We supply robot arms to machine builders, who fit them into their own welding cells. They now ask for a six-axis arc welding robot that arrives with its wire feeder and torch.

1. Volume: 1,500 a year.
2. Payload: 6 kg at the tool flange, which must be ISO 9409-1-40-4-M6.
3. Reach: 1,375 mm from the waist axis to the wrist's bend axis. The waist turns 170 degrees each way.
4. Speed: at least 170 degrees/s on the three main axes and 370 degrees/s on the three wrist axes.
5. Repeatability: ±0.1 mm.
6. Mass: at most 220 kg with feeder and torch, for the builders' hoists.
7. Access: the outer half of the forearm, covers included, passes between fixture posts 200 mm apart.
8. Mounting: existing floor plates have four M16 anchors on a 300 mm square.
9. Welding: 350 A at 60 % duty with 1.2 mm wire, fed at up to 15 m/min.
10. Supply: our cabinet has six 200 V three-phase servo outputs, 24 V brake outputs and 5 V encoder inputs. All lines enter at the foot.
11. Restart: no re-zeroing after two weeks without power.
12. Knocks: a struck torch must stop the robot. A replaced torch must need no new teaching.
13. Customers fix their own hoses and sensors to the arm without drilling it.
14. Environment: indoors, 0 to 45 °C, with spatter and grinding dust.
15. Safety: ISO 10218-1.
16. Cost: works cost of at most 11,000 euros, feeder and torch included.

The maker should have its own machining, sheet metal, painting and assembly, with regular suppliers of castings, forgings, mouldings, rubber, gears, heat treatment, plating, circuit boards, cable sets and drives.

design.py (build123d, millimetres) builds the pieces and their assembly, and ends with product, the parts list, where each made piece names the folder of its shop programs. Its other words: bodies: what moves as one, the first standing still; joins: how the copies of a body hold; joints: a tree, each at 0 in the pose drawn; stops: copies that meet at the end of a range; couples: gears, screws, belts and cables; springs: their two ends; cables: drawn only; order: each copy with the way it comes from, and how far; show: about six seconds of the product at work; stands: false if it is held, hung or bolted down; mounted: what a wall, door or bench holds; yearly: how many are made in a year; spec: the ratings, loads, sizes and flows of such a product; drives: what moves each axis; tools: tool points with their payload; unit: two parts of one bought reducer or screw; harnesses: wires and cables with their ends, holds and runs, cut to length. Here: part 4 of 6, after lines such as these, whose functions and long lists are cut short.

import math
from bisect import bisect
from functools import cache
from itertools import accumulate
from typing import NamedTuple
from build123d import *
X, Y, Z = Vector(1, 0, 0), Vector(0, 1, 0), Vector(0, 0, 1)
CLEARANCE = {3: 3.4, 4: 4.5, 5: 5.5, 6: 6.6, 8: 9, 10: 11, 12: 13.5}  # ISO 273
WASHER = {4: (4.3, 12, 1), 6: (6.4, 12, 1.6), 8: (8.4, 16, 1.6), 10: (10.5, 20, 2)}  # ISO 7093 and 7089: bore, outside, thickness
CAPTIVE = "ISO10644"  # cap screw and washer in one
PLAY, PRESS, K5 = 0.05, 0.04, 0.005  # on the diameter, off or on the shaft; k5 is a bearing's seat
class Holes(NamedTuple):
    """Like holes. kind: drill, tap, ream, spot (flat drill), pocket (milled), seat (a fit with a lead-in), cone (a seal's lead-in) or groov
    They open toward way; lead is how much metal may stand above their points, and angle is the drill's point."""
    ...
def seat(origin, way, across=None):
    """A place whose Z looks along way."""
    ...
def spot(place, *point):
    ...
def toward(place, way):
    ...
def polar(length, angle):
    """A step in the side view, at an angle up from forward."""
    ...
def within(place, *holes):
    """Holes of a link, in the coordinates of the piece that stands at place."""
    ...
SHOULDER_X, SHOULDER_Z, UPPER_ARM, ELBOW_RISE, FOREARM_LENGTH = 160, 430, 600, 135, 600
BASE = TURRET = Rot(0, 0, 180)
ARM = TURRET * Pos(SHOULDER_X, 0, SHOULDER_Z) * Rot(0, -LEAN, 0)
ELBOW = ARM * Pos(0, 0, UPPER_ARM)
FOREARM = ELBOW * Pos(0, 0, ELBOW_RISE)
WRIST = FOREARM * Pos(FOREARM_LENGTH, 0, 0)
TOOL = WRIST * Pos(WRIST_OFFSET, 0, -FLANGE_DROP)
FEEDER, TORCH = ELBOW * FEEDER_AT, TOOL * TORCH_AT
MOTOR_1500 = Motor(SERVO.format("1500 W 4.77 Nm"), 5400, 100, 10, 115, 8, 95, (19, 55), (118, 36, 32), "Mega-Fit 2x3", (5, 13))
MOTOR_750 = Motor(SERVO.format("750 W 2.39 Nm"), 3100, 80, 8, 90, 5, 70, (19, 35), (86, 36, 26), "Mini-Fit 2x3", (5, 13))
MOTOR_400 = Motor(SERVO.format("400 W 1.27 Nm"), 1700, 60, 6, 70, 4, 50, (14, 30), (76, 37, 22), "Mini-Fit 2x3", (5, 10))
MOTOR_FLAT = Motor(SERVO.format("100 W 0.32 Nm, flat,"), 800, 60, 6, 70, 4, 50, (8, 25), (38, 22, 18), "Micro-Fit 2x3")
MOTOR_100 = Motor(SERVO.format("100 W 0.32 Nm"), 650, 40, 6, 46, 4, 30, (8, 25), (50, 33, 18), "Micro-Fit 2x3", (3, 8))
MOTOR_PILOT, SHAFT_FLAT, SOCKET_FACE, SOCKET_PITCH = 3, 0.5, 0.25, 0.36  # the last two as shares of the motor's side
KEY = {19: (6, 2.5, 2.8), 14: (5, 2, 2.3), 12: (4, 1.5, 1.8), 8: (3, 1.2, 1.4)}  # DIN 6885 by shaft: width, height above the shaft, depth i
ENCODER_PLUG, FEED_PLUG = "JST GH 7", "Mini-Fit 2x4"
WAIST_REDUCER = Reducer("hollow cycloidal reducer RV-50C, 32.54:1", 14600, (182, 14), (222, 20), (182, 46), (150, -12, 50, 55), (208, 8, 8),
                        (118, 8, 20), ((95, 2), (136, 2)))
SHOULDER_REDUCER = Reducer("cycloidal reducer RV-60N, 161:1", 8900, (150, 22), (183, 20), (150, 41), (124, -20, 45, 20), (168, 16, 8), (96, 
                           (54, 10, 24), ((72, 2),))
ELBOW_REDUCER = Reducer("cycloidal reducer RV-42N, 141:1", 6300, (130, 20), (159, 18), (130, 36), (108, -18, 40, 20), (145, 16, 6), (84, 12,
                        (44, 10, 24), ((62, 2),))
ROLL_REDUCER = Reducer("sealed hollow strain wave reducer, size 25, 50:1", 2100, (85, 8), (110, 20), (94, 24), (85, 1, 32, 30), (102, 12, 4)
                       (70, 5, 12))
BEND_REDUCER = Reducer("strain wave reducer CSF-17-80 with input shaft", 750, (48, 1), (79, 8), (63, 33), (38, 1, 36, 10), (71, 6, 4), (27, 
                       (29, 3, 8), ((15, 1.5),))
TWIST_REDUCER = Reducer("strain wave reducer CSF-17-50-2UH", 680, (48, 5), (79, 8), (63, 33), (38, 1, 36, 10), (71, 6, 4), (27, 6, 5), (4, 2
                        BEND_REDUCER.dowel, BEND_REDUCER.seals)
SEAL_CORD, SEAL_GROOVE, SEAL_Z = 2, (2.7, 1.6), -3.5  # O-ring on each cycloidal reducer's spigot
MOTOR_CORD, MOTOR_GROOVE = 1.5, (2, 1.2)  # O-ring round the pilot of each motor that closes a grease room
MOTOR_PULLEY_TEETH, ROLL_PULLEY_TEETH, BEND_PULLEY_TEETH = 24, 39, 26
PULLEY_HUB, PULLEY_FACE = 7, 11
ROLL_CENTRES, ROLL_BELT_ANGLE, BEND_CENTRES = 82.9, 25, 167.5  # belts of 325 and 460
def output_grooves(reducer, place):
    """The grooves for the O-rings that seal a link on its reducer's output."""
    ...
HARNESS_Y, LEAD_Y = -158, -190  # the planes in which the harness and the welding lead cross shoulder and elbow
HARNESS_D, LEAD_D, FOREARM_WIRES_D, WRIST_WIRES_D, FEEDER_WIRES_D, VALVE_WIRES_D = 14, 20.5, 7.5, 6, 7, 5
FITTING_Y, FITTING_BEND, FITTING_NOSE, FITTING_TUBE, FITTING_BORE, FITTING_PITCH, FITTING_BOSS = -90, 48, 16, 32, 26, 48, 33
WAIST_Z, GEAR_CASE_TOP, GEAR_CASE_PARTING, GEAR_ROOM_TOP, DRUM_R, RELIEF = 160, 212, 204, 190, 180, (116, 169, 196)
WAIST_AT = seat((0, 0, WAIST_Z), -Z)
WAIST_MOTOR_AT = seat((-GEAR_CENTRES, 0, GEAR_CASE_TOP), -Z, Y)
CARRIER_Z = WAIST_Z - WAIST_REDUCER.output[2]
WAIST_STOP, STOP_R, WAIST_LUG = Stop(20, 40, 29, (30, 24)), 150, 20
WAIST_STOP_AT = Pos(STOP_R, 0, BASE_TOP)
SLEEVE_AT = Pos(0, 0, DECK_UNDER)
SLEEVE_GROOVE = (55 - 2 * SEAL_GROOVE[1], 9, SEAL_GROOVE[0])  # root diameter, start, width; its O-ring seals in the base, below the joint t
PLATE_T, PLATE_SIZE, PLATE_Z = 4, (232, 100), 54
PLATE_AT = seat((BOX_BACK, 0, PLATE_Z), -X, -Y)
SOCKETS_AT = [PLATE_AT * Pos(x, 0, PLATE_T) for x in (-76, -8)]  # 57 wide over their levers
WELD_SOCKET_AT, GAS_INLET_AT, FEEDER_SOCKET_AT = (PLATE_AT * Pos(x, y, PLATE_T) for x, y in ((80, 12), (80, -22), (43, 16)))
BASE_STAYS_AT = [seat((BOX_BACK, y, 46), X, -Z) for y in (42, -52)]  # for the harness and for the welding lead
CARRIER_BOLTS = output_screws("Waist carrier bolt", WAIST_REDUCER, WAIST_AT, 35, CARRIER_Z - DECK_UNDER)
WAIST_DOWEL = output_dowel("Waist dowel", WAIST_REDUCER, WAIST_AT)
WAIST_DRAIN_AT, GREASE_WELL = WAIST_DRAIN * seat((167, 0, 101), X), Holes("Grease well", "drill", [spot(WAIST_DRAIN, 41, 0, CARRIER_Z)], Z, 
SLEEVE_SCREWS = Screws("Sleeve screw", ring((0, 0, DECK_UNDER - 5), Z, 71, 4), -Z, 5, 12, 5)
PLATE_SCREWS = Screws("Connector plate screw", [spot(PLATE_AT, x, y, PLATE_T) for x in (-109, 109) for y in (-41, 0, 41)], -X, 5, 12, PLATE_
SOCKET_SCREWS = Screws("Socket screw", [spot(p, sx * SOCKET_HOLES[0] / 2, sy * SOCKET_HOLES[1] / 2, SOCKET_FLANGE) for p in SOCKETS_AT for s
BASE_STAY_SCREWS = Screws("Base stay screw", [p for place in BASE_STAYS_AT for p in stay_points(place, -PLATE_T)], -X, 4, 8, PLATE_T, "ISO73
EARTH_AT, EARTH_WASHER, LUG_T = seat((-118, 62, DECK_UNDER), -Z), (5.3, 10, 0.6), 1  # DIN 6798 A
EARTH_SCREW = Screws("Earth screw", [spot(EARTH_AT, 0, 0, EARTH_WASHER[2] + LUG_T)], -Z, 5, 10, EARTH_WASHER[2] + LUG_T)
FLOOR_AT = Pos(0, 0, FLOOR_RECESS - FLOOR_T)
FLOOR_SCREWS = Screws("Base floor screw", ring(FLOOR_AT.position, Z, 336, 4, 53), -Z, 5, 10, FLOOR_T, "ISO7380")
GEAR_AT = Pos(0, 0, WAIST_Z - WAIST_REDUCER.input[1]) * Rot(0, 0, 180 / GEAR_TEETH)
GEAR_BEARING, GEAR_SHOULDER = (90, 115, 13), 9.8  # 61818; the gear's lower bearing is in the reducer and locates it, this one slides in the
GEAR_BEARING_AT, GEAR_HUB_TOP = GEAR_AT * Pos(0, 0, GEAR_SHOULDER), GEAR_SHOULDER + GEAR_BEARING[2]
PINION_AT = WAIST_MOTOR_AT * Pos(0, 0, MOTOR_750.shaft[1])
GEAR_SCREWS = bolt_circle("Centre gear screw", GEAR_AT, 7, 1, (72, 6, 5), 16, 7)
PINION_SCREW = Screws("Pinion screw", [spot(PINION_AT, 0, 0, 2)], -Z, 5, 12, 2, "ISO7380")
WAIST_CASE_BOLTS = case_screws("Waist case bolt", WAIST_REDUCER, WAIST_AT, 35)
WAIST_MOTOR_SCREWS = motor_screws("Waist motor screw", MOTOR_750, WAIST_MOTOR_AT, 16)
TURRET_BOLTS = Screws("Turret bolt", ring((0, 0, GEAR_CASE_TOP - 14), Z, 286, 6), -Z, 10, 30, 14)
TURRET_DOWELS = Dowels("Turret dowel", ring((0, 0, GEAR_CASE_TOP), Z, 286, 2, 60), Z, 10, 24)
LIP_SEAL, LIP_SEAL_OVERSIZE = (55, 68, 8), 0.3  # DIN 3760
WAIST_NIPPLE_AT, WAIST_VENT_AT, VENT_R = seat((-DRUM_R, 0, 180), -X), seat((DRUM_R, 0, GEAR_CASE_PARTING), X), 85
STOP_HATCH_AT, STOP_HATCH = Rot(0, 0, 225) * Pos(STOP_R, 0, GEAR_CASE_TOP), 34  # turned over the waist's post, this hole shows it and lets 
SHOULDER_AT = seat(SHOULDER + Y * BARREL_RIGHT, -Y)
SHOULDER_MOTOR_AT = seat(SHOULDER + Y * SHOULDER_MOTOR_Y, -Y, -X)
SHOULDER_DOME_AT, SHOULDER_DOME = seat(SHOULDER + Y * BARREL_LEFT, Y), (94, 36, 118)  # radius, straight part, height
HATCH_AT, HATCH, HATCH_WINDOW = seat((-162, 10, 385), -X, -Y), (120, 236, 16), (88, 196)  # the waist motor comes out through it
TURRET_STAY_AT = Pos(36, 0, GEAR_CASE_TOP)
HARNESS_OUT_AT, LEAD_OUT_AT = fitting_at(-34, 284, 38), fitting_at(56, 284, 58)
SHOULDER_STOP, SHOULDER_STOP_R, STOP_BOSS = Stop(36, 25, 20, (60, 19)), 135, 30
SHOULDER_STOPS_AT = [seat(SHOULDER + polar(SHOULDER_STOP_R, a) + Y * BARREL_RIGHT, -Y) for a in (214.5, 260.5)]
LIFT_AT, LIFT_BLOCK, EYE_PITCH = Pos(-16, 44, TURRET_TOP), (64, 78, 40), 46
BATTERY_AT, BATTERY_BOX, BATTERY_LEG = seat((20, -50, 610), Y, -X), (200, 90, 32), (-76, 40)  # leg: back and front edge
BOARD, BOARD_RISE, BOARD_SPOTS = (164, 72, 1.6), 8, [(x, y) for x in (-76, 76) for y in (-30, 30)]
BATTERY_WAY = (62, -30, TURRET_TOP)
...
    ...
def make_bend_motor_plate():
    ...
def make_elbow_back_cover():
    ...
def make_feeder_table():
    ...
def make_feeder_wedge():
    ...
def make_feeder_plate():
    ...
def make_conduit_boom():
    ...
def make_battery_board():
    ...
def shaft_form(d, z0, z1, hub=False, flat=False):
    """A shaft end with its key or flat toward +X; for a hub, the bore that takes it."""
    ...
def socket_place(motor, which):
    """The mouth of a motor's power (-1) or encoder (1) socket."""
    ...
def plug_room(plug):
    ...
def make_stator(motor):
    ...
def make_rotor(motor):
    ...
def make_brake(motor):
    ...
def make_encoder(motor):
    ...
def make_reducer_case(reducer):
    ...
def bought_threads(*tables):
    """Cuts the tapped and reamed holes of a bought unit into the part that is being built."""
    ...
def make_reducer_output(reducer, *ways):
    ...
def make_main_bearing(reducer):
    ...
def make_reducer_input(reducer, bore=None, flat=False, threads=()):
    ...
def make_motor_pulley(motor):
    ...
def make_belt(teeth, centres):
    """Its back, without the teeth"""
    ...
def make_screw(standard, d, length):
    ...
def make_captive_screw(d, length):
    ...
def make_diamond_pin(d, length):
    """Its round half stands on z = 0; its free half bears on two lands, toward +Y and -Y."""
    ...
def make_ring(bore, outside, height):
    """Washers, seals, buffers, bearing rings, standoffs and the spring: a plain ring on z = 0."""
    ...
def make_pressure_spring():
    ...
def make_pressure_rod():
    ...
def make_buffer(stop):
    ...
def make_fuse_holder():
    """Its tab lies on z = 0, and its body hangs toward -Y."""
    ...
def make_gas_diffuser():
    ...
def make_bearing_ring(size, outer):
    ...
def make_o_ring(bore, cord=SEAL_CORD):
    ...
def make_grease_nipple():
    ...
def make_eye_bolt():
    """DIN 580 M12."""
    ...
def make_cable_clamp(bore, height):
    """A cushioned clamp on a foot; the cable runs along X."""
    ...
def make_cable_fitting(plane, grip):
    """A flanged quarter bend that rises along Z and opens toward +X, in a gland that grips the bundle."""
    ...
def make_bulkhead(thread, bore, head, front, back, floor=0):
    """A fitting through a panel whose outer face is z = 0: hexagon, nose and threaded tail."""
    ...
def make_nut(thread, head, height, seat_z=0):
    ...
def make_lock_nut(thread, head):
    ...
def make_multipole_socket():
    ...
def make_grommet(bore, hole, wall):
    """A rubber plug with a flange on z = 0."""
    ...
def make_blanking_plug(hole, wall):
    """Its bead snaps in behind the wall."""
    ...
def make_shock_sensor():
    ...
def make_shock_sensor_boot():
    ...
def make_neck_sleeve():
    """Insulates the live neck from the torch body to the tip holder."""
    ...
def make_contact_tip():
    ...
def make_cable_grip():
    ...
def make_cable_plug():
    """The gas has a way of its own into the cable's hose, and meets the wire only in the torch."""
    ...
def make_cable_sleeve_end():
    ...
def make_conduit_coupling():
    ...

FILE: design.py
def make_feed_motor():
    """A disc-armature gear motor with its encoder; its face is z = 0 and its output on Z."""
    with BuildPart() as part:
        add(spun([(0, 0), (62, 0, 4), (62, -24), (65, -24), (65, -52, 8), (28, -56), (28, -74, 4), (0, -74)], FEED_MOTOR_CENTRE))
        add(rod(30 - PLAY, 0, 6))
        add([rod(16 + PLAY, -20, 6), rod(40.5, -16.1, -7.9), FEED_SOCKET_AT * plug_room(FEED_PLUG)], mode=Mode.SUBTRACT)
        bought_threads(*within(FEED_AT, FEED_MOTOR_SCREWS.tapped()))
    return part.part


def make_feed_shaft():
    start, end = FEED_ROLL.outside[0][1], FEED_ROLL.outside[-1][1]
    with BuildPart() as part:
        add([rod(16, -19, start), rod(40, -16, -8), shaft_form(12, start, end)])
        add(rod(5, end - 13, end), mode=Mode.SUBTRACT)
    return part.part


def make_gas_valve():
    """Its ports look along Y."""
    with BuildPart() as part:
        with BuildSketch():
            RectangleRounded(42, 24, 3)
            with GridLocations(34, 0, 2, 1):
                Circle(CLEARANCE[4] / 2, mode=Mode.SUBTRACT)
        extrude(amount=3)
        add([block(-11, 11, -15, 15, 3, 20), block(-12, 12, -14, 14, 20, 44), rod(12, -26, 26, (0, 0, 12), Y)])
        add([VALVE_SOCKET_AT * plug_room("Micro-Fit 2x1"), rod(4, -26, 26, (0, 0, 12), Y)], mode=Mode.SUBTRACT)
    return part.part


def fitted(frame, screws):
    one = make_captive_screw(screws.d, screws.length) if screws.standard == CAPTIVE else make_screw(screws.standard, screws.d, screws.length)
    return [frame * seat(p, screws.way) * one for p in screws.points]


def main_bearings(place, reducer):
    bearing = make_main_bearing(reducer)
    return [place * Pos(0, 0, z) * bearing for z in reducer.bearings[1:]]


def spigot_seal(place, reducer):
    return place * Pos(0, 0, SEAL_Z) * make_o_ring(reducer.back[0] - 2 * SEAL_GROOVE[1])


def motor_o_ring(place, motor):
    return place * Pos(0, 0, MOTOR_GROOVE[1] / 2) * make_o_ring(motor.pilot, MOTOR_CORD)


def output_o_ring(place, reducer, which=0):
    groove = output_grooves(reducer, Pos())[which]
    return place * Pos(0, 0, reducer.output[2] + groove.depth / 2) * make_o_ring(*reducer.seals[which])


def pinned(frame, dowels):
    pin = make_diamond_pin(dowels.d, dowels.length) if dowels.relief else make_ring(0, dowels.d, dowels.length)
    return [frame * seat(p, dowels.way, dowels.relief) * Pos(0, 0, -dowels.length / 2) * pin for p in dowels.points]


def buffers(frame, stop, *places):
    sleeve = make_buffer(stop)
    return [frame * place * Pos(0, 0, stop.height - stop.sleeve[1]) * sleeve for place in places]


def washers(frame, screws):
    washer = make_ring(*WASHER[screws.d])
    return [frame * seat(p, screws.way) * washer for p in screws.under_washers().points]


def nuts(frame, screws, head, height):
    nut = make_nut(screws.d, head, height)
    return [frame * seat(p, -screws.way) * nut for p in screws.tapped().points]


def motor_bore(motor, place, reducer_place):
    """The keyed bore for a motor's shaft and the hole for its draw bolt, in its reducer's coordinates."""
    return reducer_place.inverse() * place * shaft_form(motor.shaft[0], 0, motor.shaft[1], hub=True).fuse(rod(CLEARANCE[motor.thread[0]], 0, 100))


def set_screw(pulley_place, shaft, rise=-SHAFT_FLAT):
    """It bears on the shaft's flat, or on a key that rises so far."""
    return pulley_place * seat((shaft / 2 + rise + 6, 0, -PULLEY_HUB / 2), X) * make_screw("ISO4026", 4, 6)


if __name__ == "__main__":
    stator_750, rotor_750, brake_750, encoder_750 = (make(MOTOR_750) for make in (make_stator, make_rotor, make_brake, make_encoder))
    short_stay, fork_cover, socket, earth_washer = make_short_stay(), make_fork_cover(), make_multipole_socket(), make_ring(*EARTH_WASHER)
    nipple, plug, large_plug, eye_bolt = make_grease_nipple(), make_screw("ISO4026", 6, 6), make_screw("ISO4026", 10, 10), make_eye_bolt()
    harness_fitting, end_washer = make_cable_fitting(HARNESS_Y, HARNESS_D), make_ring(5.3, 18, 2)
    harness_clamp, lead_clamp = make_cable_clamp(HARNESS_D, ARM_OUTER - HARNESS_Y), make_cable_clamp(LEAD_D, ARM_OUTER - LEAD_Y)
    stop_post = make_stop_post()
    carrier_ways = within(WAIST_AT, GREASE_WELL._replace(way=-Z, depth=34), Holes("Sleeve lead-in", "cone", [(0, 0, CARRIER_Z)], -Z, 55, 2.5, angle=40))
    assembly = Compound(children=[
        BASE * make_base(),  # Base-1
        BASE * SLEEVE_AT * make_cable_sleeve(),  # Cable sleeve-1
        BASE * SLEEVE_AT * Pos(0, 0, SLEEVE_GROOVE[1] + SLEEVE_GROOVE[2] / 2) * make_o_ring(SLEEVE_GROOVE[0]),  # Sleeve O-ring-1
        BASE * PLATE_AT * make_connector_plate(),  # Connector plate-1
        BASE * BASE_STAYS_AT[0] * short_stay,  # Short stay-1
        BASE * BASE_STAYS_AT[1] * short_stay,  # Short stay-3
        BASE * SOCKETS_AT[0] * socket,  # Power socket-1
        BASE * SOCKETS_AT[1] * socket,  # Signal socket-1
        BASE * WELD_SOCKET_AT * make_bulkhead(24, 13, 32, 26, 20, 16),  # Welding socket-1
        BASE * WELD_SOCKET_AT * make_lock_nut(24, 30),  # Welding socket nut-1
        BASE * GAS_INLET_AT * make_bulkhead(12, 6, 15, 18, 16),  # Gas inlet-1
        BASE * GAS_INLET_AT * make_lock_nut(12, 15),  # Gas inlet nut-1
        BASE * FEEDER_SOCKET_AT * make_bulkhead(20, 17, 25, 22, 12, 24),  # Feeder socket-1
        BASE * FEEDER_SOCKET_AT * make_lock_nut(20, 24),  # Feeder socket nut-1
        BASE * WAIST_STOP_AT * make_waist_stop_post(),  # Waist stop post-1
        *buffers(BASE, WAIST_STOP, WAIST_STOP_AT),  # Waist buffer
        output_o_ring(BASE * WAIST_AT, WAIST_REDUCER),  # Waist output O-ring-1
        output_o_ring(BASE * WAIST_AT, WAIST_REDUCER, 1),  # Waist outer O-ring-1
        *pinned(BASE, WAIST_DOWEL),  # Waist dowel
        BASE * WAIST_DRAIN_AT * make_screw("ISO4026", 12, 12),  # Drain plug-1
        BASE * FLOOR_AT * make_base_floor(),  # Base floor-1
        *fitted(BASE, FLOOR_SCREWS),  # Base floor screw
        *fitted(BASE, CARRIER_BOLTS),  # Waist carrier bolt
        *fitted(BASE, SLEEVE_SCREWS),  # Sleeve screw
        *fitted(BASE, PLATE_SCREWS),  # Connector plate screw
        *fitted(BASE, SOCKET_SCREWS),  # Socket screw
        *fitted(BASE, BASE_STAY_SCREWS),  # Base stay screw
        *[place * earth_washer for place in (BASE * EARTH_AT, ARM * ARM_EARTH_AT)],  # Earth lock washer
        *fitted(BASE, EARTH_SCREW),  # Earth screw

        TURRET * WAIST_AT * make_reducer_case(WAIST_REDUCER),  # Waist reducer case-1
        BASE * WAIST_AT * make_reducer_output(WAIST_REDUCER, *carrier_ways),  # Waist reducer output-1
        TURRET * WAIST_AT * make_reducer_input(WAIST_REDUCER, rod(58, -30, 30), threads=within(WAIST_AT, GEAR_SCREWS.tapped())),  # Waist reducer input-1
        *main_bearings(TURRET * WAIST_AT, WAIST_REDUCER),  # Waist main bearing
        spigot_seal(TURRET * WAIST_AT, WAIST_REDUCER),  # Waist O-ring-1
        TURRET * GEAR_AT * make_centre_gear(),  # Centre gear-1
        TURRET * GEAR_BEARING_AT * make_bearing_ring(GEAR_BEARING, False),  # Gear bearing inner ring-1
        TURRET * GEAR_BEARING_AT * make_bearing_ring(GEAR_BEARING, True),  # Gear bearing outer ring-1
        TURRET * PINION_AT * make_waist_pinion(),  # Waist pinion-1
        TURRET * PINION_AT * make_ring(5.3, 25, 2),  # Pinion washer-1
        TURRET * WAIST_MOTOR_AT * stator_750,  # Waist stator-1
        TURRET * WAIST_MOTOR_AT * rotor_750,  # Waist rotor-1
        TURRET * WAIST_MOTOR_AT * brake_750,  # Waist brake-1
        TURRET * WAIST_MOTOR_AT * encoder_750,  # Waist encoder-1
        motor_o_ring(TURRET * WAIST_MOTOR_AT, MOTOR_750),  # Waist motor O-ring-1
        TURRET * make_gear_case(),  # Gear case-1
        TURRET * Pos(0, 0, GEAR_CASE_TOP - LIP_SEAL[2]) * make_ring(LIP_SEAL[0], LIP_SEAL[1] + LIP_SEAL_OVERSIZE, LIP_SEAL[2]),  # Waist lip seal-1
        *pinned(TURRET, TURRET_DOWELS),  # Turret dowel
        TURRET * TURRET_STAY_AT * make_long_stay(),  # Long stay-1
        TURRET * make_turret(),  # Turret-1
        TURRET * HATCH_AT * make_turret_cover(),  # Turret cover-1
        TURRET * LIFT_AT * make_lifting_block(),  # Lifting block-1
        *[TURRET * LIFT_AT * Pos(p) * eye_bolt for p in LIFT_HOLES[-1].points],  # Eye bolt
        TURRET * BATTERY_AT * make_battery_bracket(),  # Battery bracket-1
        *[TURRET * BATTERY_AT * Pos(x, y, -PLATE_T) * make_ring(3, 4.2, BOARD_RISE) for x, y in BOARD_SPOTS],  # Standoff
        TURRET * BATTERY_AT * Pos(0, 0, BOARD_RISE - PLATE_T) * make_battery_board(),  # Battery board-1
        TURRET * BATTERY_AT * make_battery_cover(),  # Battery cover-1
        TURRET * Pos(BATTERY_WAY) * make_grommet(9, 16, 12),  # Battery lead grommet-1
        TURRET * HARNESS_OUT_AT * harness_fitting,  # Harness fitting-1
        TURRET * LEAD_OUT_AT * make_cable_fitting(LEAD_Y, LEAD_D),  # Lead fitting-1
        *[TURRET * place * stop_post for place in SHOULDER_STOPS_AT],  # Stop post
        *buffers(TURRET, SHOULDER_STOP, *SHOULDER_STOPS_AT),  # Arm buffer
        TURRET * STOP_HATCH_AT * Pos(0, 0, 15) * make_ring(0, STOP_HATCH + 0.4, 16),  # Stop hatch plug-1
        *[place * nipple for place in (TURRET * WAIST_NIPPLE_AT, TURRET * SHOULDER_NIPPLE_AT, ELBOW * ELBOW_NIPPLE_AT)],  # Grease nipple
        *[ARM * place * plug for place in ARM_DRAINS_AT],  # Grease plug
        TURRET * WAIST_VENT_AT * large_plug,  # Vent plug-1
        *fitted(TURRET, GEAR_SCREWS),  # Centre gear screw
        *fitted(TURRET, PINION_SCREW),  # Pinion screw
        *fitted(TURRET, WAIST_CASE_BOLTS),  # Waist case bolt
        *fitted(TURRET, WAIST_MOTOR_SCREWS),  # Waist motor screw
        *fitted(TURRET, TURRET_BOLTS),  # Turret bolt
        *fitted(TURRET, TURRET_STAY_SCREWS),  # Turret stay screw
        *fitted(TURRET, HATCH_SCREWS),  # Turret cover screw
        *fitted(TURRET, LIFT_SCREWS),  # Lifting block screw
        *fitted(TURRET, BATTERY_FOOT_SCREWS),  # Battery bracket screw
        *fitted(TURRET, BOARD_SCREWS),  # Board screw

        *fitted(TURRET, BATTERY_COVER_SCREWS),  # Battery cover screw
        *fitted(TURRET, TURRET_FITTING_SCREWS),  # Turret fitting screw

        TURRET * SHOULDER_AT * make_reducer_case(SHOULDER_REDUCER),  # Shoulder reducer case-1
        ARM * ARM_FOOT_AT * make_reducer_output(SHOULDER_REDUCER),  # Shoulder reducer output-1
        TURRET * SHOULDER_AT * make_reducer_input(SHOULDER_REDUCER, motor_bore(MOTOR_1500, SHOULDER_MOTOR_AT, SHOULDER_AT)),  # Shoulder reducer input-1
        *main_bearings(TURRET * SHOULDER_AT, SHOULDER_REDUCER),  # Shoulder main bearing
        spigot_seal(TURRET * SHOULDER_AT, SHOULDER_REDUCER),  # Shoulder O-ring-1
        TURRET * SHOULDER_MOTOR_AT * make_stator(MOTOR_1500),  # Shoulder stator-1
        TURRET * SHOULDER_MOTOR_AT * make_rotor(MOTOR_1500),  # Shoulder rotor-1
        TURRET * SHOULDER_MOTOR_AT * make_brake(MOTOR_1500),  # Shoulder brake-1
        TURRET * SHOULDER_MOTOR_AT * make_encoder(MOTOR_1500),  # Shoulder encoder-1
        motor_o_ring(TURRET * SHOULDER_MOTOR_AT, MOTOR_1500),  # Shoulder motor O-ring-1
        TURRET * SHOULDER_DOME_AT * make_shoulder_dome(),  # Shoulder dome-1
        *fitted(TURRET, SHOULDER_CASE_BOLTS),  # Shoulder case bolt
        *fitted(TURRET, SHOULDER_MOTOR_SCREWS),  # Shoulder motor screw
        *fitted(TURRET, SHOULDER_DRAW_BOLT),  # Shoulder draw bolt
        *fitted(TURRET, SHOULDER_DOME_SCREWS),  # Shoulder dome screw

        ARM * make_upper_arm(),  # Upper arm-1
        ARM * ARM_COVER_AT * make_arm_cover(),  # Arm cover-1
        *[ARM * place * harness_clamp for place in ARM_CLAMPS_AT],  # Harness clamp
        *[ARM * place * lead_clamp for place in LEAD_CLAMPS_AT],  # Lead clamp
        *fitted(ARM, SHOULDER_OUTPUT_BOLTS),  # Shoulder output bolt
        *fitted(ARM, ELBOW_OUTPUT_BOLTS),  # Elbow output bolt
        *pinned(ARM, SHOULDER_DOWEL),  # Shoulder dowel
        *pinned(ARM, ELBOW_DOWEL),  # Elbow dowel
        output_o_ring(ARM * ARM_FOOT_AT, SHOULDER_REDUCER),  # Shoulder output O-ring-1
        output_o_ring(ARM * ARM_HEAD_AT, ELBOW_REDUCER),  # Elbow output O-ring-1
        *fitted(ARM, ARM_EARTH_SCREW),  # Arm earth screw
        *fitted(ARM, ARM_COVER_SCREWS),  # Arm cover screw
        *fitted(ARM, ARM_CLAMP_SCREWS),  # Arm clamp screw
        *fitted(ARM, ARM_SPARE_SCREWS),  # Arm accessory screw

        ELBOW * make_elbow_housing(),  # Elbow housing-1
        ELBOW * ELBOW_AT * make_reducer_case(ELBOW_REDUCER),  # Elbow reducer case-1
        ARM * ARM_HEAD_AT * make_reducer_output(ELBOW_REDUCER),  # Elbow reducer output-1
        ELBOW * ELBOW_AT * make_reducer_input(ELBOW_REDUCER, motor_bore(MOTOR_750, ELBOW_MOTOR_AT, ELBOW_AT)),  # Elbow reducer input-1
        *main_bearings(ELBOW * ELBOW_AT, ELBOW_REDUCER),  # Elbow main bearing
        spigot_seal(ELBOW * ELBOW_AT, ELBOW_REDUCER),  # Elbow O-ring-1
        ELBOW * ELBOW_MOTOR_AT * stator_750,  # Elbow stator-1
        ELBOW * ELBOW_MOTOR_AT * rotor_750,  # Elbow rotor-1
        ELBOW * ELBOW_MOTOR_AT * brake_750,  # Elbow brake-1
        ELBOW * ELBOW_MOTOR_AT * encoder_750,  # Elbow encoder-1
        motor_o_ring(ELBOW * ELBOW_MOTOR_AT, MOTOR_750),  # Elbow motor O-ring-1
        ELBOW * ELBOW_DOME_AT * make_elbow_dome(),  # Elbow dome-1
        ELBOW * HARNESS_IN_AT * harness_fitting,  # Harness fitting-2
        ELBOW * ELBOW_STOP_AT * make_elbow_stop_post(),  # Elbow stop post-1
        *buffers(ELBOW, ELBOW_STOP, ELBOW_STOP_AT),  # Elbow buffer
        ELBOW * BACK_COVER_AT * make_elbow_back_cover(),  # Elbow back cover-1
        ELBOW * ELBOW_STAY_AT * short_stay,  # Short stay-2
        ELBOW * GLAND_AT * make_bulkhead(16, FEEDER_WIRES_D, 20, 20, 9),  # Feeder gland-1
        ELBOW * GLAND_AT * make_lock_nut(16, 20),  # Feeder gland nut-1
        *fitted(ELBOW, ELBOW_CASE_BOLTS),  # Elbow case bolt
        *fitted(ELBOW, ELBOW_MOTOR_SCREWS),  # Elbow motor screw
        *fitted(ELBOW, ELBOW_DOME_SCREWS),  # Elbow dome screw
        *fitted(ELBOW, ELBOW_FITTING_SCREWS),  # Elbow fitting screw
        *fitted(ELBOW, ELBOW_DRAW_BOLT),  # Elbow draw bolt
        *fitted(ELBOW, BACK_COVER_SCREWS),  # Back cover screw
        *fitted(ELBOW, ELBOW_SPARE_SCREW),  # Elbow accessory screw
        *fitted(ELBOW, ELBOW_STAY_SCREWS),  # Elbow stay screw

        ELBOW * ROLL_AT * make_reducer_case(ROLL_REDUCER),  # Roll reducer case-1
        ELBOW * ROLL_AT * make_reducer_output(ROLL_REDUCER),  # Roll reducer output-1
        ELBOW * ROLL_AT * Rot(0, 0, 90 - ROLL_BELT_ANGLE) * make_reducer_input(ROLL_REDUCER, rod(29, -50, 50), flat=True),  # Roll reducer input-1
        *main_bearings(ELBOW * ROLL_AT, ROLL_REDUCER),  # Roll main bearing
        ELBOW * ROLL_MOTOR_AT * make_stator(MOTOR_400),  # Roll stator-1
        ELBOW * ROLL_MOTOR_AT * make_rotor(MOTOR_400),  # Roll rotor-1
        ELBOW * ROLL_MOTOR_AT * make_brake(MOTOR_400),  # Roll brake-1
        ELBOW * ROLL_MOTOR_AT * make_encoder(MOTOR_400),  # Roll encoder-1
        ELBOW * ROLL_MOTOR_AT * make_roll_motor_bracket(),  # Roll motor bracket-1
        ELBOW * ROLL_MOTOR_AT * make_roll_motor_plate(),  # Roll motor plate-1
        ELBOW * ROLL_MOTOR_PULLEY_AT * make_motor_pulley(MOTOR_400),  # Roll motor pulley-1
        ELBOW * ROLL_BELT_AT * make_roll_pulley(),  # Roll pulley-1
        ELBOW * ROLL_BELT_AT * make_belt(ROLL_PULLEY_TEETH, ROLL_CENTRES),  # Roll belt-1
        set_screw(ELBOW * ROLL_MOTOR_PULLEY_AT, MOTOR_400.shaft[0], KEY[MOTOR_400.shaft[0]][1]),  # Pulley set screw-1
        set_screw(ELBOW * ROLL_BELT_AT, ROLL_REDUCER.input[0]),  # Pulley set screw-2
        *fitted(ELBOW, ROLL_CASE_SCREWS),  # Roll case screw
        *fitted(ELBOW, ROLL_MOTOR_SCREWS),  # Roll motor screw
        *fitted(ELBOW, ROLL_BRACKET_SCREWS),  # Roll bracket screw
        *fitted(ELBOW, ROLL_PLATE_SCREWS),  # Roll plate screw

        FOREARM * make_forearm_tube(),  # Forearm tube-1
        FOREARM * GUARD_AT * make_wire_guard(),  # Wire guard-1
        FOREARM * make_fork(),  # Fork-1
        FOREARM * seat((FORK_THROAT, 0, 0), X) * make_blanking_plug(FORK_PLUG, 7),  # Fork plug-1
        *[FOREARM * place * fork_cover for place in FORK_COVERS_AT],  # Fork cover
        FOREARM * BEND_AT * make_reducer_case(BEND_REDUCER),  # Bend reducer case-1
        FOREARM * BEND_AT * make_reducer_output(BEND_REDUCER),  # Bend reducer output-1
        FOREARM * BEND_AT * Rot(0, 0, 180) * make_reducer_input(BEND_REDUCER, flat=True),  # Bend reducer input-1
        *main_bearings(FOREARM * BEND_AT, BEND_REDUCER),  # Bend main bearing
        FOREARM * BEND_MOTOR_AT * make_stator(MOTOR_FLAT),  # Bend stator-1
        FOREARM * BEND_MOTOR_AT * make_rotor(MOTOR_FLAT),  # Bend rotor-1
        FOREARM * BEND_MOTOR_AT * make_brake(MOTOR_FLAT),  # Bend brake-1
        FOREARM * BEND_MOTOR_AT * make_encoder(MOTOR_FLAT),  # Bend encoder-1
        FOREARM * BEND_PLATE_AT * make_bend_motor_plate(),  # Bend motor plate-1
        FOREARM * BEND_MOTOR_PULLEY_AT * make_motor_pulley(MOTOR_FLAT),  # Motor pulley-1
        FOREARM * BEND_BELT_AT * make_bend_pulley(),  # Bend pulley-1
        FOREARM * BEND_BELT_AT * make_belt(BEND_PULLEY_TEETH, BEND_CENTRES),  # Bend belt-1
        set_screw(FOREARM * BEND_MOTOR_PULLEY_AT, MOTOR_FLAT.shaft[0]),  # Pulley set screw-3
        set_screw(FOREARM * BEND_BELT_AT, BEND_REDUCER.input[0]),  # Pulley set screw-4
        FOREARM * PIVOT_AT * make_wrist_pivot(),  # Wrist pivot-1
        FOREARM * FORK_CLAMP_AT * make_cable_clamp(WRIST_WIRES_D, FORK_CLAMP_RISE),  # Small clamp-1
        FOREARM * seat((FORK_WALL_X, 0, 0), X) * make_grommet(FOREARM_WIRES_D, WIRE_WAY, 12),  # Forearm grommet-1
        *fitted(FOREARM, ROLL_OUTPUT_SCREWS),  # Roll output screw
        *fitted(FOREARM, FORK_SCREWS),  # Fork screw
        *pinned(FOREARM, ROLL_DOWEL),  # Roll dowel
        *pinned(FOREARM, FORK_DOWEL),  # Fork dowel
        *fitted(FOREARM, TUBE_SPARE_SCREWS),  # Forearm accessory screw
        *fitted(FOREARM, BEND_CASE_SCREWS),  # Bend case screw
        *fitted(FOREARM, BEND_MOTOR_SCREWS),  # Bend motor screw
        *fitted(FOREARM, BEND_PLATE_SCREWS),  # Bend plate screw
        *fitted(FOREARM, PIVOT_SCREWS),  # Pivot screw
        *fitted(FOREARM, FORK_CLAMP_SCREWS),  # Fork clamp screw
        *fitted(FOREARM, LEFT_COVER_SCREWS),  # Left fork cover screw
        *fitted(FOREARM, RIGHT_COVER_SCREWS),  # Right fork cover screw

        WRIST * make_wrist_body(),  # Wrist body-1
        WRIST * WRIST_BEARING_AT * make_bearing_ring(WRIST_BEARING, False),  # Wrist bearing inner ring-1
        WRIST * WRIST_BEARING_AT * make_bearing_ring(WRIST_BEARING, True),  # Wrist bearing outer ring-1
        WRIST * WRIST_BEARING_AT * Pos(0, 0, WRIST_BEARING[2]) * make_ring(*WAVE_WASHER),  # Wave washer-1
        WRIST * WRIST_CAP_AT * make_wrist_cap(),  # Wrist cap-1
        WRIST * TWIST_MOTOR_AT * make_stator(MOTOR_100),  # Twist stator-1
        WRIST * TWIST_MOTOR_AT * make_rotor(MOTOR_100),  # Twist rotor-1
        WRIST * TWIST_MOTOR_AT * make_brake(MOTOR_100),  # Twist brake-1
        WRIST * TWIST_MOTOR_AT * make_encoder(MOTOR_100),  # Twist encoder-1
        WRIST * TWIST_AT * make_twist_adapter(),  # Twist adapter-1
        WRIST * TWIST_AT * make_reducer_case(TWIST_REDUCER),  # Twist reducer case-1
        WRIST * TWIST_AT * make_reducer_output(TWIST_REDUCER),  # Twist reducer output-1
        WRIST * TWIST_AT * make_reducer_input(TWIST_REDUCER, motor_bore(MOTOR_100, TWIST_MOTOR_AT, TWIST_AT)),  # Twist reducer input-1
        *main_bearings(WRIST * TWIST_AT, TWIST_REDUCER),  # Twist main bearing
        WRIST * TWIST_AT * make_wrist_nose(),  # Wrist nose-1
        *[WRIST * place * make_screw("ISO4026", 4, 5 + DIMPLE) for place in NOSE_SCREWS_AT],  # Nose set screw
        WRIST * TWIST_AT * make_flange_hub(),  # Flange hub-1
        WRIST * HUB_PLUG_AT * large_plug,  # Hub plug-1
        WRIST * TWIST_AT * make_tool_flange(),  # Tool flange-1
        *fitted(WRIST, BEND_OUTPUT_SCREWS),  # Bend output screw
        *fitted(WRIST, WRIST_CAP_SCREWS),  # Wrist cap screw
        *fitted(WRIST, TWIST_MOTOR_SCREWS),  # Twist motor screw
        *fitted(WRIST, TWIST_CASE_SCREWS),  # Twist case screw
        *fitted(WRIST, TWIST_OUTPUT_SCREWS),  # Twist output screw
        *fitted(WRIST, FLANGE_SCREWS),  # Flange screw
        *fitted(WRIST, TWIST_DRAW_BOLT),  # Twist draw bolt
        *pinned(WRIST, BEND_DOWEL),  # Bend dowel
        *pinned(WRIST, TWIST_DOWEL),  # Twist dowel
        *pinned(WRIST, FLANGE_DOWEL),  # Flange dowel
        output_o_ring(WRIST * WRIST_BEND_AT, BEND_REDUCER),  # Bend output O-ring-1
        output_o_ring(WRIST * TWIST_AT, TWIST_REDUCER),  # Twist output O-ring-1
        motor_o_ring(WRIST * TWIST_MOTOR_AT, MOTOR_100),  # Twist motor O-ring-1
        WRIST * TWIST_AT * Pos(0, 0, -MOTOR_GROOVE[1] / 2) * make_o_ring(TWIST_REDUCER.back[0], MOTOR_CORD),  # Twist O-ring-1

        TOOL * make_tool_plate(),  # Tool plate-1
        TOOL * Pos(TOOL_DOWEL) * Pos(0, 0, -8) * make_diamond_pin(6, 14),  # Tool dowel-1
        TOOL * make_holder_arm(),  # Holder arm-1
        TORCH * make_shock_sensor(),  # Shock sensor-1
        TORCH * make_shock_sensor_boot(),  # Shock sensor head-1
        TORCH * make_torch_clamp(),  # Torch clamp-1
        TORCH * make_torch_insulator(),  # Torch insulator-1
        TORCH * make_torch_body(),  # Torch body-1
        TORCH * NECK_AT * make_torch_neck(),  # Torch neck-1
        TORCH * NECK_AT * make_neck_sleeve(),  # Neck sleeve-1
        TORCH * TIP_AT * make_tip_holder(),  # Tip holder-1
        TORCH * TIP_AT * make_contact_tip(),  # Contact tip-1
        TORCH * TIP_AT * turned(NOZZLE_BUSH),  # Nozzle bush-1
        TORCH * TIP_AT * make_gas_diffuser(),  # Gas diffuser-1
        TORCH * TIP_AT * make_gas_nozzle(),  # Gas nozzle-1
        TORCH * make_cable_grip(),  # Torch cable grip-1
        TORCH * Pos(0, 0, TORCH_GROOVE[1] + TORCH_GROOVE[2] / 2) * make_o_ring(TORCH_GROOVE[0], MOTOR_CORD),  # Torch O-ring-1
        *[TORCH * place * make_screw("ISO4026", 5, 5) for place in GRIP_SCREWS_AT],  # Grip set screw
        *pinned(TOOL, HOLDER_DOWELS.dowel),  # Holder dowel
        *pinned(TOOL, HOLDER_DOWELS.diamond),  # Holder diamond pin
        *pinned(TORCH, SENSOR_TOP_DOWELS.dowel),  # Sensor top dowel
        *pinned(TORCH, SENSOR_TOP_DOWELS.diamond),  # Sensor top diamond pin
        *pinned(TORCH, SENSOR_FOOT_DOWELS.dowel),  # Sensor foot dowel
        *pinned(TORCH, SENSOR_FOOT_DOWELS.diamond),  # Sensor foot diamond pin
        *pinned(TORCH, TORCH_KEY),  # Torch key pin
        *fitted(TOOL, TOOL_SCREWS),  # Tool screw
        *fitted(TOOL, HOLDER_SCREWS),  # Holder screw
        *fitted(TORCH, SENSOR_TOP_SCREWS),  # Sensor top screw
        *fitted(TORCH, SENSOR_FOOT_SCREWS),  # Sensor foot screw
        *fitted(TORCH, CLAMP_SCREW),  # Torch clamp screw

        ELBOW * Pos(0, 0, ELBOW_TOP) * make_feeder_table(),  # Feeder table-1
        FEEDER * make_feeder_wedge(),  # Feeder wedge-1
        FEEDER * make_feeder_plate(),  # Feeder plate-1
        FEEDER * make_feeder_insulator(),  # Feeder insulator-1
        FEEDER * make_feeder_frame(),  # Feeder frame-1
        FEEDER * FEED_AT * make_feed_motor(),  # Feed motor-1
        FEEDER * FEED_AT * make_feed_shaft(),  # Feed motor shaft-1
        FEEDER * FEED_AT * make_feed_roll(),  # Feed roll-1
        *[FEEDER * seat(s.tapped().points[0], Y) * end_washer for s in (FEED_ROLL_SCREW, LEVER_SCREW)],  # End washer
        FEEDER * LEVER_PIN_AT * make_lever_pin(),  # Lever pin-1
        FEEDER * make_pressure_lever(),  # Pressure lever-1
        FEEDER * PRESSURE_AT * make_pressure_roll_pin(),  # Pressure roll pin-1
        FEEDER * PRESSURE_AT * make_bearing_ring(PRESSURE_BEARING, False),  # Pressure roll inner ring-1
        FEEDER * PRESSURE_AT * make_bearing_ring(PRESSURE_BEARING, True),  # Pressure roll outer ring-1
        FEEDER * ROD_AT * Pos(0, 0, ROD_FOOT) * make_pressure_rod(),  # Pressure rod-1
        *pinned(FEEDER, ROD_PIN),  # Rod pin
        FEEDER * ROD_AT * Pos(0, 0, LEVER_TOP) * make_spring_seat(),  # Spring seat-1
        FEEDER * ROD_AT * Pos(0, 0, SPRING_Z) * make_pressure_spring(),  # Pressure spring-1
        FEEDER * ROD_AT * Pos(0, 0, KNOB_Z) * make_pressure_knob(),  # Pressure knob-1
        FEEDER * make_torch_block(),  # Torch block-1
        FEEDER * make_inlet_block(),  # Inlet block-1
        FEEDER * INLET_AT * make_inlet_guide(),  # Inlet guide-1
        FEEDER * TORCH_PLUG_AT * make_cable_plug(),  # Torch cable plug-1
        FEEDER * TORCH_PLUG_AT * make_cable_sleeve_end(),  # Torch cable sleeve-1
        FEEDER * POST_AT * make_conduit_post(),  # Conduit post-1
        FEEDER * COUPLING_AT * make_conduit_coupling(),  # Conduit coupling-1
        FEEDER * seat(spot(COUPLING_AT, 0, 0, -POST[0]), X) * make_nut(12, 18, 6),  # Coupling lock nut-1
        FEEDER * make_conduit_boom(),  # Conduit boom-1
        FEEDER * make_conduit_eye(),  # Conduit eye-1
        FEEDER * VALVE_AT * make_gas_valve(),  # Gas valve-1
        FEEDER * FEEDER_CLAMP_AT * make_cable_clamp(*FEEDER_CLAMP),  # Feeder clamp-1
        FEEDER * FEEDER_WIRE_CLAMP_AT * make_cable_clamp(FEEDER_WIRES_D, FORK_CLAMP_RISE),  # Feeder wire clamp-1
        FEEDER * VALVE_CLAMP_AT * make_cable_clamp(VALVE_WIRES_D, FORK_CLAMP_RISE),  # Valve wire clamp-1
        *fitted(FEEDER, SENSE_SCREW),  # Arc sense screw
        FEEDER * FUSE_AT * make_fuse_holder(),  # Arc sense fuse-1
        *fitted(ELBOW, TABLE_SCREWS),  # Table screw
        *fitted(FEEDER, FEEDER_PLATE_SCREWS),  # Feeder plate screw
        *washers(FEEDER, FEEDER_PLATE_SCREWS),  # Feeder plate washer
        *nuts(FEEDER, FEEDER_PLATE_SCREWS, 10, 5.2),  # Feeder plate nut
        *washers(FEEDER, FRAME_BOLTS),  # Feeder bolt washer
        *washers(FEEDER, ROLL_PIN_SCREW),  # Pressure roll washer
        *fitted(FEEDER, ROLL_PIN_SCREW),  # Pressure roll screw
        *nuts(FEEDER, BOOM_SCREWS, 13, 6.8),  # Boom nut
        *fitted(FEEDER, FRAME_BOLTS),  # Feeder bolt
        *fitted(FEEDER, FEED_MOTOR_SCREWS),  # Feed motor screw
        *fitted(FEEDER, FEED_ROLL_SCREW),  # Feed roll screw
        *fitted(FEEDER, LEVER_SCREW),  # Lever screw
        *fitted(FEEDER, BLOCK_SCREWS),  # Block screw
        *fitted(FEEDER, LUG_BOLT),  # Welding lead bolt
        *fitted(FEEDER, PLUG_SCREW),  # Torch plug screw
        *fitted(FEEDER, POST_SCREWS),  # Post screw
        *fitted(FEEDER, BOOM_SCREWS),  # Boom screw
        *fitted(FEEDER, EYE_SCREWS),  # Conduit eye screw

        *fitted(FEEDER, VALVE_SCREWS),  # Valve screw
        *fitted(FEEDER, FEEDER_CLAMP_SCREWS),  # Feeder clamp screw
    ])


# ================================================================ wiring
def at(frame, *point):
    return [round(v, 3) for v in spot(frame, *(point or (0, 0, 0)))]


def aim(frame, way=Z):
    return [round(v, 6) for v in toward(frame, Vector(way).normalized())]


def end(on, by, place, z=0, out=Z, **more):
    return {"on": f"{on}-1", "by": by, "at": at(place, 0, 0, z), "out": aim(place, out), "row": aim(place, X), **more}


def lug(on, screws, frame, out, **more):
    place = frame * Pos(Vector(screws.points[0]) - screws.way * LUG_T * (2 if screws.d > 6 else 1))
    return end(on, f"ring M{screws.d}", place, out=out, row=aim(frame, screws.way), **more)


def held(copy, frame, point, along, how="by"):
    return {how: copy, "at": at(frame, *point), "along": aim(frame, along)}


def taped(copy, frame, point, along):
    return {"by": "tape", **held(copy, frame, point, along, "on")}


def breakout(body, frame, point, along):
    return {"body": body, "at": at(frame, *point), "along": aim(frame, along)}


def via(frame, *points):
    return [at(frame, *p) for p in points]


def through_fitting(place, plane):
    reach = FITTING_Y - plane
    return via(place, (0, 0, -34), *((FITTING_BEND - (p := polar(FITTING_BEND, a)).X, 0, reach - FITTING_BEND + p.Z) for a in (0, 30, 60)))


def gland(copy, place, plane):
    return held(copy, place, (FITTING_BEND + FITTING_NOSE - 5, 0, FITTING_Y - plane), X)


# Supplies, all from the controller's cabinet, whose stop circuit drops the servo contactor and the brake supply:
#   servo amplifiers 1 to 6, 200 V three phase -> power socket -> the motors, rated / at the drive's peak:
#     shoulder 8.2 / 20.5 A on 40 A contacts and a 23 A plug; on 16 A contacts waist and elbow 4.1 / 12.3 A (13 A plugs), roll 2.4 / 7.2 A, bend and twist 1.1 / 3.3 A
#   protective earth -> the power socket's leading contact -> base and upper arm; each other link by its motor's earth core, 0.09 ohm at most
#   brake outputs 1 to 6, 24 V, 0.3 to 0.8 A -> signal socket -> the spring-applied brakes
#   encoder inputs, 5 V 0.1 A with an RS-485 pair -> signal socket -> six encoders; each screen has a pin in every plug, and is earthed in the cabinet
#   feeder amplifier 24 V 3.5 / 7 A, valve output 24 V 0.2 A, feeder's encoder (A, B) -> feeder socket -> feed motor, gas valve
#   arc voltage input -> feeder socket -> 0.5 A fuse on the feeder's frame
#   safety input, 24 V 20 mA -> feeder socket -> the torch cable's control cores -> shock sensor
#   battery board, six cells of 3.6 V -> each encoder's turn counter while the power is off
#   welding source, plus pole, 350 A at 60% duty, which is 271 A r.m.s. -> welding socket -> torch block -> torch cable -> neck -> contact tip; the return is the work's
MOTOR_WIRING = {  # place; phase, earth and brake wire; phase and brake current
    "Waist": (MOTOR_750, TURRET * WAIST_MOTOR_AT, (18, 18, 24), 4.1, 0.42), "Shoulder": (MOTOR_1500, TURRET * SHOULDER_MOTOR_AT, (14, 14, 16), 8.2, 0.8),
    "Elbow": (MOTOR_750, ELBOW * ELBOW_MOTOR_AT, (18, 18, 24), 4.1, 0.42), "Roll": (MOTOR_400, ELBOW * ROLL_MOTOR_AT, (20, 20, 24), 2.4, 0.36),
    "Bend": (MOTOR_FLAT, FOREARM * BEND_MOTOR_AT, (24, 18, 24), 1.1, 0.3), "Twist": (MOTOR_100, WRIST * TWIST_MOTOR_AT, (24, 18, 24), 1.1, 0.3)}
CONTACT_AMPS = {"Mega-Fit 2x3": {"amps": 23}, "Mini-Fit 2x3": {"amps": 13}}  # the Mini-Fit plugs have the high-current contacts
ENCODER_CORES = [("5V", "1", "red", 0.1), ("0V", "2", "black", 0.1), ("PS+", "5", "blue", 0.02), ("PS-", "6", "violet", 0.02), ("screen", "7", "grey", 0)]
ENCODER_CABLE = {"kind": "4x0.14 screened twisted pair robot cable with drain wire", "d": 3.2}
SENSOR_CABLE = {"kind": "2x0.14 screened robot cable with drain wire", "d": 3}
SENSOR_CORES = [("Shock 24V", "1", "brown", 0.02), ("Shock in", "3", "blue", 0.02), ("Shock screen", "4", "grey", 0)]  # a three-pole M8 plug has contacts 1, 3 and 4
WRIST_STEP, ARM_STEP, PLATE_STEP, LAST_STEP = "Fork clamp screw-1", "Back cover screw-1", "Gas inlet nut-1", "Arc sense screw-1"
ENDS = {
    **{name: end("Connector plate", f"heavy-duty {pins}", BASE * place, -12, -Z, drawn=f"{name.title()} socket-1", amps=amps, keyed="unlike inserts")
       for name, place, pins, amps in zip(("power", "signal"), SOCKETS_AT, (25, 42), (16, 10))},
    "feeder": end("Connector plate", "M23 16", BASE * FEEDER_SOCKET_AT, -12, -Z, drawn="Feeder socket-1", amps=8),
    "earth": lug("Earth screw", EARTH_SCREW, BASE, X), "arm earth": lug("Arm earth screw", ARM_EARTH_SCREW, ARM, -Z),
    "cells": {"board": "Battery board-1", "ref": "J1"},
    "feed motor": end("Feed motor", FEED_PLUG, FEEDER * FEED_AT * FEED_SOCKET_AT, after=LAST_STEP, fitted_in_place=True),
    "gas valve": end("Gas valve", "Micro-Fit 2x1", FEEDER * VALVE_AT * VALVE_SOCKET_AT, after=LAST_STEP, fitted_in_place=True),
    "arc sense": end("Arc sense fuse", "spade 4.8", FEEDER * FUSE_AT * Pos(0, -36, 12), after=LAST_STEP),
    "torch cores": end("Torch cable sleeve", "M8 3", FEEDER * TORCH_PLUG_AT * SLEEVE_SOCKET_AT, after=LAST_STEP, fitted_in_place=True)}
WIRES = [["PE", "power.PE", "earth.1", "AWG14 green-yellow"], ["PE", "power.PE", "arm earth.1", "AWG16 PTFE green-yellow"],
         ["Arc volts", "feeder.16", "arc sense.1", "AWG22 PTFE white", 0.01],
         ["Feed +", "feeder.1", "feed motor.1", "AWG18 PTFE red", 3.5], ["Feed -", "feeder.2", "feed motor.5", "AWG18 PTFE black", 3.5],
         ["Valve +", "feeder.3", "gas valve.1", "AWG24 PTFE orange", 0.2], ["Valve -", "feeder.4", "gas valve.2", "AWG24 PTFE grey", 0.2]]
CABLES = [{**ENCODER_CABLE, "from": "feeder", "to": "feed motor",
           "cores": [[f"Feed {net}", str(5 + k), pin, *ENCODER_CORES[k][2:]] for k, (net, pin) in enumerate(zip(("5V", "0V", "A", "B", "screen"), "37482"))]},
          {**SENSOR_CABLE, "from": "feeder", "to": "torch cores", "cores": [[net, str(k), *rest] for k, (net, *rest) in enumerate(SENSOR_CORES, 10)]}]
WRIST_ENDS, WRIST_WIRES, WRIST_CABLES = {}, [], []
# Two plug pairs of unlike families in the elbow housing free the roll belt and the forearm; they pass the roll reducer's bore.
for name, y, by in (("wrist power", -22, "Micro-Fit 2x6"), ("wrist signals", -40, "DF11 2x7")):
    pair = {"by": by, "body": "elbow housing", "at": at(ELBOW, -42, y, 232), "row": aim(ELBOW)}
    ENDS[name] = {**pair, "out": aim(ELBOW, X), "mates": f"Wrist.{name}"}
    WRIST_ENDS[name] = {**pair, "out": aim(ELBOW, -X), "mates": f"Arm.{name}", "after": ARM_STEP}


def motor_wires(axis, source, before, target, skip=0):
    """Phases and earth; before and skip are how many pins come ahead of them at each end."""
    *_, (phase, earth, _), amps, _ = MOTOR_WIRING[axis]
    leads = [(f"{axis} U", phase, "red", amps), (f"{axis} V", phase, "white", amps), (f"{axis} W", phase, "black", amps), ("PE", earth, "green-yellow", 0)]
    return [[net, f"{source}.{before + k}", f"{target}.{skip + k}", f"AWG{gauge} PTFE {colour}", load] for k, (net, gauge, colour, load) in enumerate(leads, 1)]


def brake_wires(axis, source, before, target, skip=0):
    *_, (_, _, gauge), _, amps = MOTOR_WIRING[axis]
    return [[f"{axis} brake {pole}", f"{source}.{before + k}", f"{target}.{skip + 4 + k}", f"AWG{gauge} PTFE {colour}", amps] for k, pole, colour in ((1, "+", "yellow"), (2, "-", "brown"))]


def battery_wires(number, source, before, target, skip=0):
    return [[f"BAT{number}{pole}", f"{source}.{before + k}", f"{target}.{skip + 2 + k}", f"AWG28 PTFE {colour}", 0.001] for k, pole, colour in ((1, "+", "pink"), (2, "-", "grey"))]


def encoder_cable(axis, source, pins, target, skip=0):
    return {**ENCODER_CABLE, "from": source, "to": target,
            "cores": [[f"{axis} {net}", str(first), str(skip + int(pin)), *rest] for first, (net, pin, *rest) in zip(pins, ENCODER_CORES)]}


for n, (axis, (motor, place, *_)) in enumerate(MOTOR_WIRING.items()):
    in_wrist, power_skip, signal_skip = n > 3, 6 * (n == 5), 7 * (n == 5)
    plugs = f"{axis} motor", f"{axis} encoder"
    for name, by, side in zip(plugs, (motor.plug, ENCODER_PLUG), (-1, 1)):
        words = {"after": WRIST_STEP} if in_wrist else CONTACT_AMPS.get(by, {})
        (WRIST_ENDS if in_wrist else ENDS)[name] = end(f"{axis} encoder", by, place * socket_place(motor, side), **words)
    power, signals = ("wrist power", "wrist signals") if in_wrist else plugs
    WIRES += motor_wires(axis, "power", 4 * (1, 0, 2, 3, 4, 5)[n], power, power_skip) + brake_wires(axis, "signal", 30 + 2 * n, power, power_skip)
    WIRES += battery_wires(n + 1, "cells", 2 * n, signals, signal_skip)
    CABLES.append(encoder_cable(axis, "signal", range(5 * n + 1, 5 * n + 6), signals, signal_skip))
    if in_wrist:
        WRIST_WIRES += motor_wires(axis, power, power_skip, plugs[0]) + brake_wires(axis, power, power_skip + 4, plugs[0]) + battery_wires(n + 1, signals, signal_skip + 2, plugs[1])
        WRIST_CABLES.append(encoder_cable(axis, signals, [signal_skip + int(core[1]) for core in ENCODER_CORES], plugs[1]))

# Harness and welding lead each lie in a greased loop round one side of the base. The loops wind and unwind as the waist turns, and pay out when the connector plate is drawn.
HARNESS_LOOP = via(BASE, (-70, 72, 50), (-20, 122, 42), (60, 118, 36), (112, 62, 34), (80, 18, 34), (24, 12, 48), (0, 12, 110), (2, 12, 220))
LEAD_LOOP = via(BASE, (-80, -80, 50), (-20, -122, 40), (60, -118, 32), (114, -64, 28), (84, -18, 28), (26, -11, 44), (0, -10, 110), (2, -10, 220))
# Under the right fork cover the sixth axis's wires make a turn and a quarter round the bend axis, like a clock spring, before they enter the pivot.
WRIST_COIL = via(WRIST, *(polar(r, a) + Y * y for r, a, y in ((50, -140, -67), (44, -90, -66), (43, -30, -66), (42, 30, -66), (40, 90, -68), (37, 150, -72), (33, 210, -75), (27, 270, -76), (17, 330, -72))), (3, -52, 0), (0, -28, 0))
ARM_HARNESS = {
    "name": "Arm", "after": ARM_STEP, "ends": ENDS, "wires": WIRES, "cables": CABLES,
    "holds": {
        "base tie": held("Short stay-1", BASE, (-122, 42, 56), X, "tie"), "turret tie": held("Long stay-1", TURRET, (26, 11, 420), Z, "tie"),
        "at waist motor": breakout("turret", TURRET, (-100, 58, 405), -Z), "at shoulder motor": taped("Shoulder stator-1", TURRET, (106, 95, SHOULDER_Z), Y),
        "turret gland": gland("Harness fitting-1", TURRET * HARNESS_OUT_AT, HARNESS_Y), "elbow gland": gland("Harness fitting-2", ELBOW * HARNESS_IN_AT, HARNESS_Y),
        **{f"arm clamp {k}": held(f"Harness clamp-{k}", ARM * place, (0, 0, ARM_OUTER - HARNESS_Y), X) for k, place in enumerate(ARM_CLAMPS_AT, 1)},
        "at roll motor": taped("Roll stator-1", ELBOW * ROLL_MOTOR_AT, (38, 0, -60), Z), "at elbow motor": taped("Elbow stator-1", ELBOW, (0, 40, 43.5), Y),
        "feeder gland": held("Feeder gland-1", ELBOW * GLAND_AT, (0, 0, 6), Z),
        "feeder clamp": held("Feeder wire clamp-1", FEEDER * FEEDER_WIRE_CLAMP_AT, (0, 0, FORK_CLAMP_RISE), X),
        "valve clamp": held("Valve wire clamp-1", FEEDER * VALVE_CLAMP_AT, (0, 0, FORK_CLAMP_RISE), X)},
    "runs": [
        ["power", 112, "base tie"], ["signal", 112, "base tie"], ["feeder", 150, "base tie"], ["power", 290, *via(BASE, (-130, 80, 70), (-70, 118, 76), (-40, 90, 78), (-70, 62, 84)), "earth"],
        {"via": ["base tie", 850, *HARNESS_LOOP, "turret tie"], "cover": "braid"},
        {"via": ["turret tie", 225, *via(TURRET, (10, 25, 470), (-55, 52, 470)), "at waist motor"], "cover": "braid"},
        ["at waist motor", 75, "Waist motor"], ["at waist motor", 75, "Waist encoder"],
        {"via": ["turret tie", 165, *via(TURRET, (40, 28, 462), (84, 48, 448)), "at shoulder motor"], "cover": "braid"},
        ["at shoulder motor", 85, "Shoulder motor"], ["at shoulder motor", 90, "Shoulder encoder"],
        {"via": ["turret tie", 200, *via(TURRET, (30, -12, 480), (58, -30, 496), BATTERY_WAY), "cells"], "cover": "sleeve"},
        {"via": ["turret tie", 470, *via(TURRET, (-6, 6, 468), (-40, 10, 420), (-36, 14, 330), (-34, -12, 290)), *through_fitting(TURRET * HARNESS_OUT_AT, HARNESS_Y), "turret gland",
                 450, *via(TURRET, (160, HARNESS_Y, 440)), "arm clamp 1", 222, "arm clamp 2", 390, *via(ELBOW, (-5, HARNESS_Y, 5)), "elbow gland",
                 268, *through_fitting(ELBOW * HARNESS_IN_AT, HARNESS_Y)[::-1], "at roll motor"], "cover": "grey sleeve"},
        ["arm clamp 1", 105, "arm earth"], ["at roll motor", 85, "Roll motor"], ["at roll motor", 100, "Roll encoder"],
        {"via": ["at roll motor", 235, *via(ELBOW, (20, -16, 180), (8, -32, 120), (2, -8, 62)), "at elbow motor"], "cover": "braid"},
        ["at elbow motor", 80, "Elbow motor"], ["at elbow motor", 82, "Elbow encoder"],
        ["at roll motor", 90, "wrist power"], ["at roll motor", 100, "wrist signals"],
        {"via": ["at roll motor", 205, "feeder gland", 230, *via(ELBOW, (-195, -30, 225), (-185, -42, 295)), "feeder clamp", 158, "valve clamp"], "cover": "sleeve"},
        {"via": ["feeder clamp", 135, *via(FEEDER, (-85, -58, 60)), "feed motor"], "cover": "sleeve"},
        {"via": ["valve clamp", 165, *via(FEEDER, (106, -22, 34)), "gas valve"], "cover": "sleeve"}, ["valve clamp", 125, *via(FEEDER, (74, -28, 42)), "arc sense"],
        ["valve clamp", 230, *via(FEEDER, (114, -54, 24), (168, -36, 32), (186, 10, 24)), "torch cores"]]}
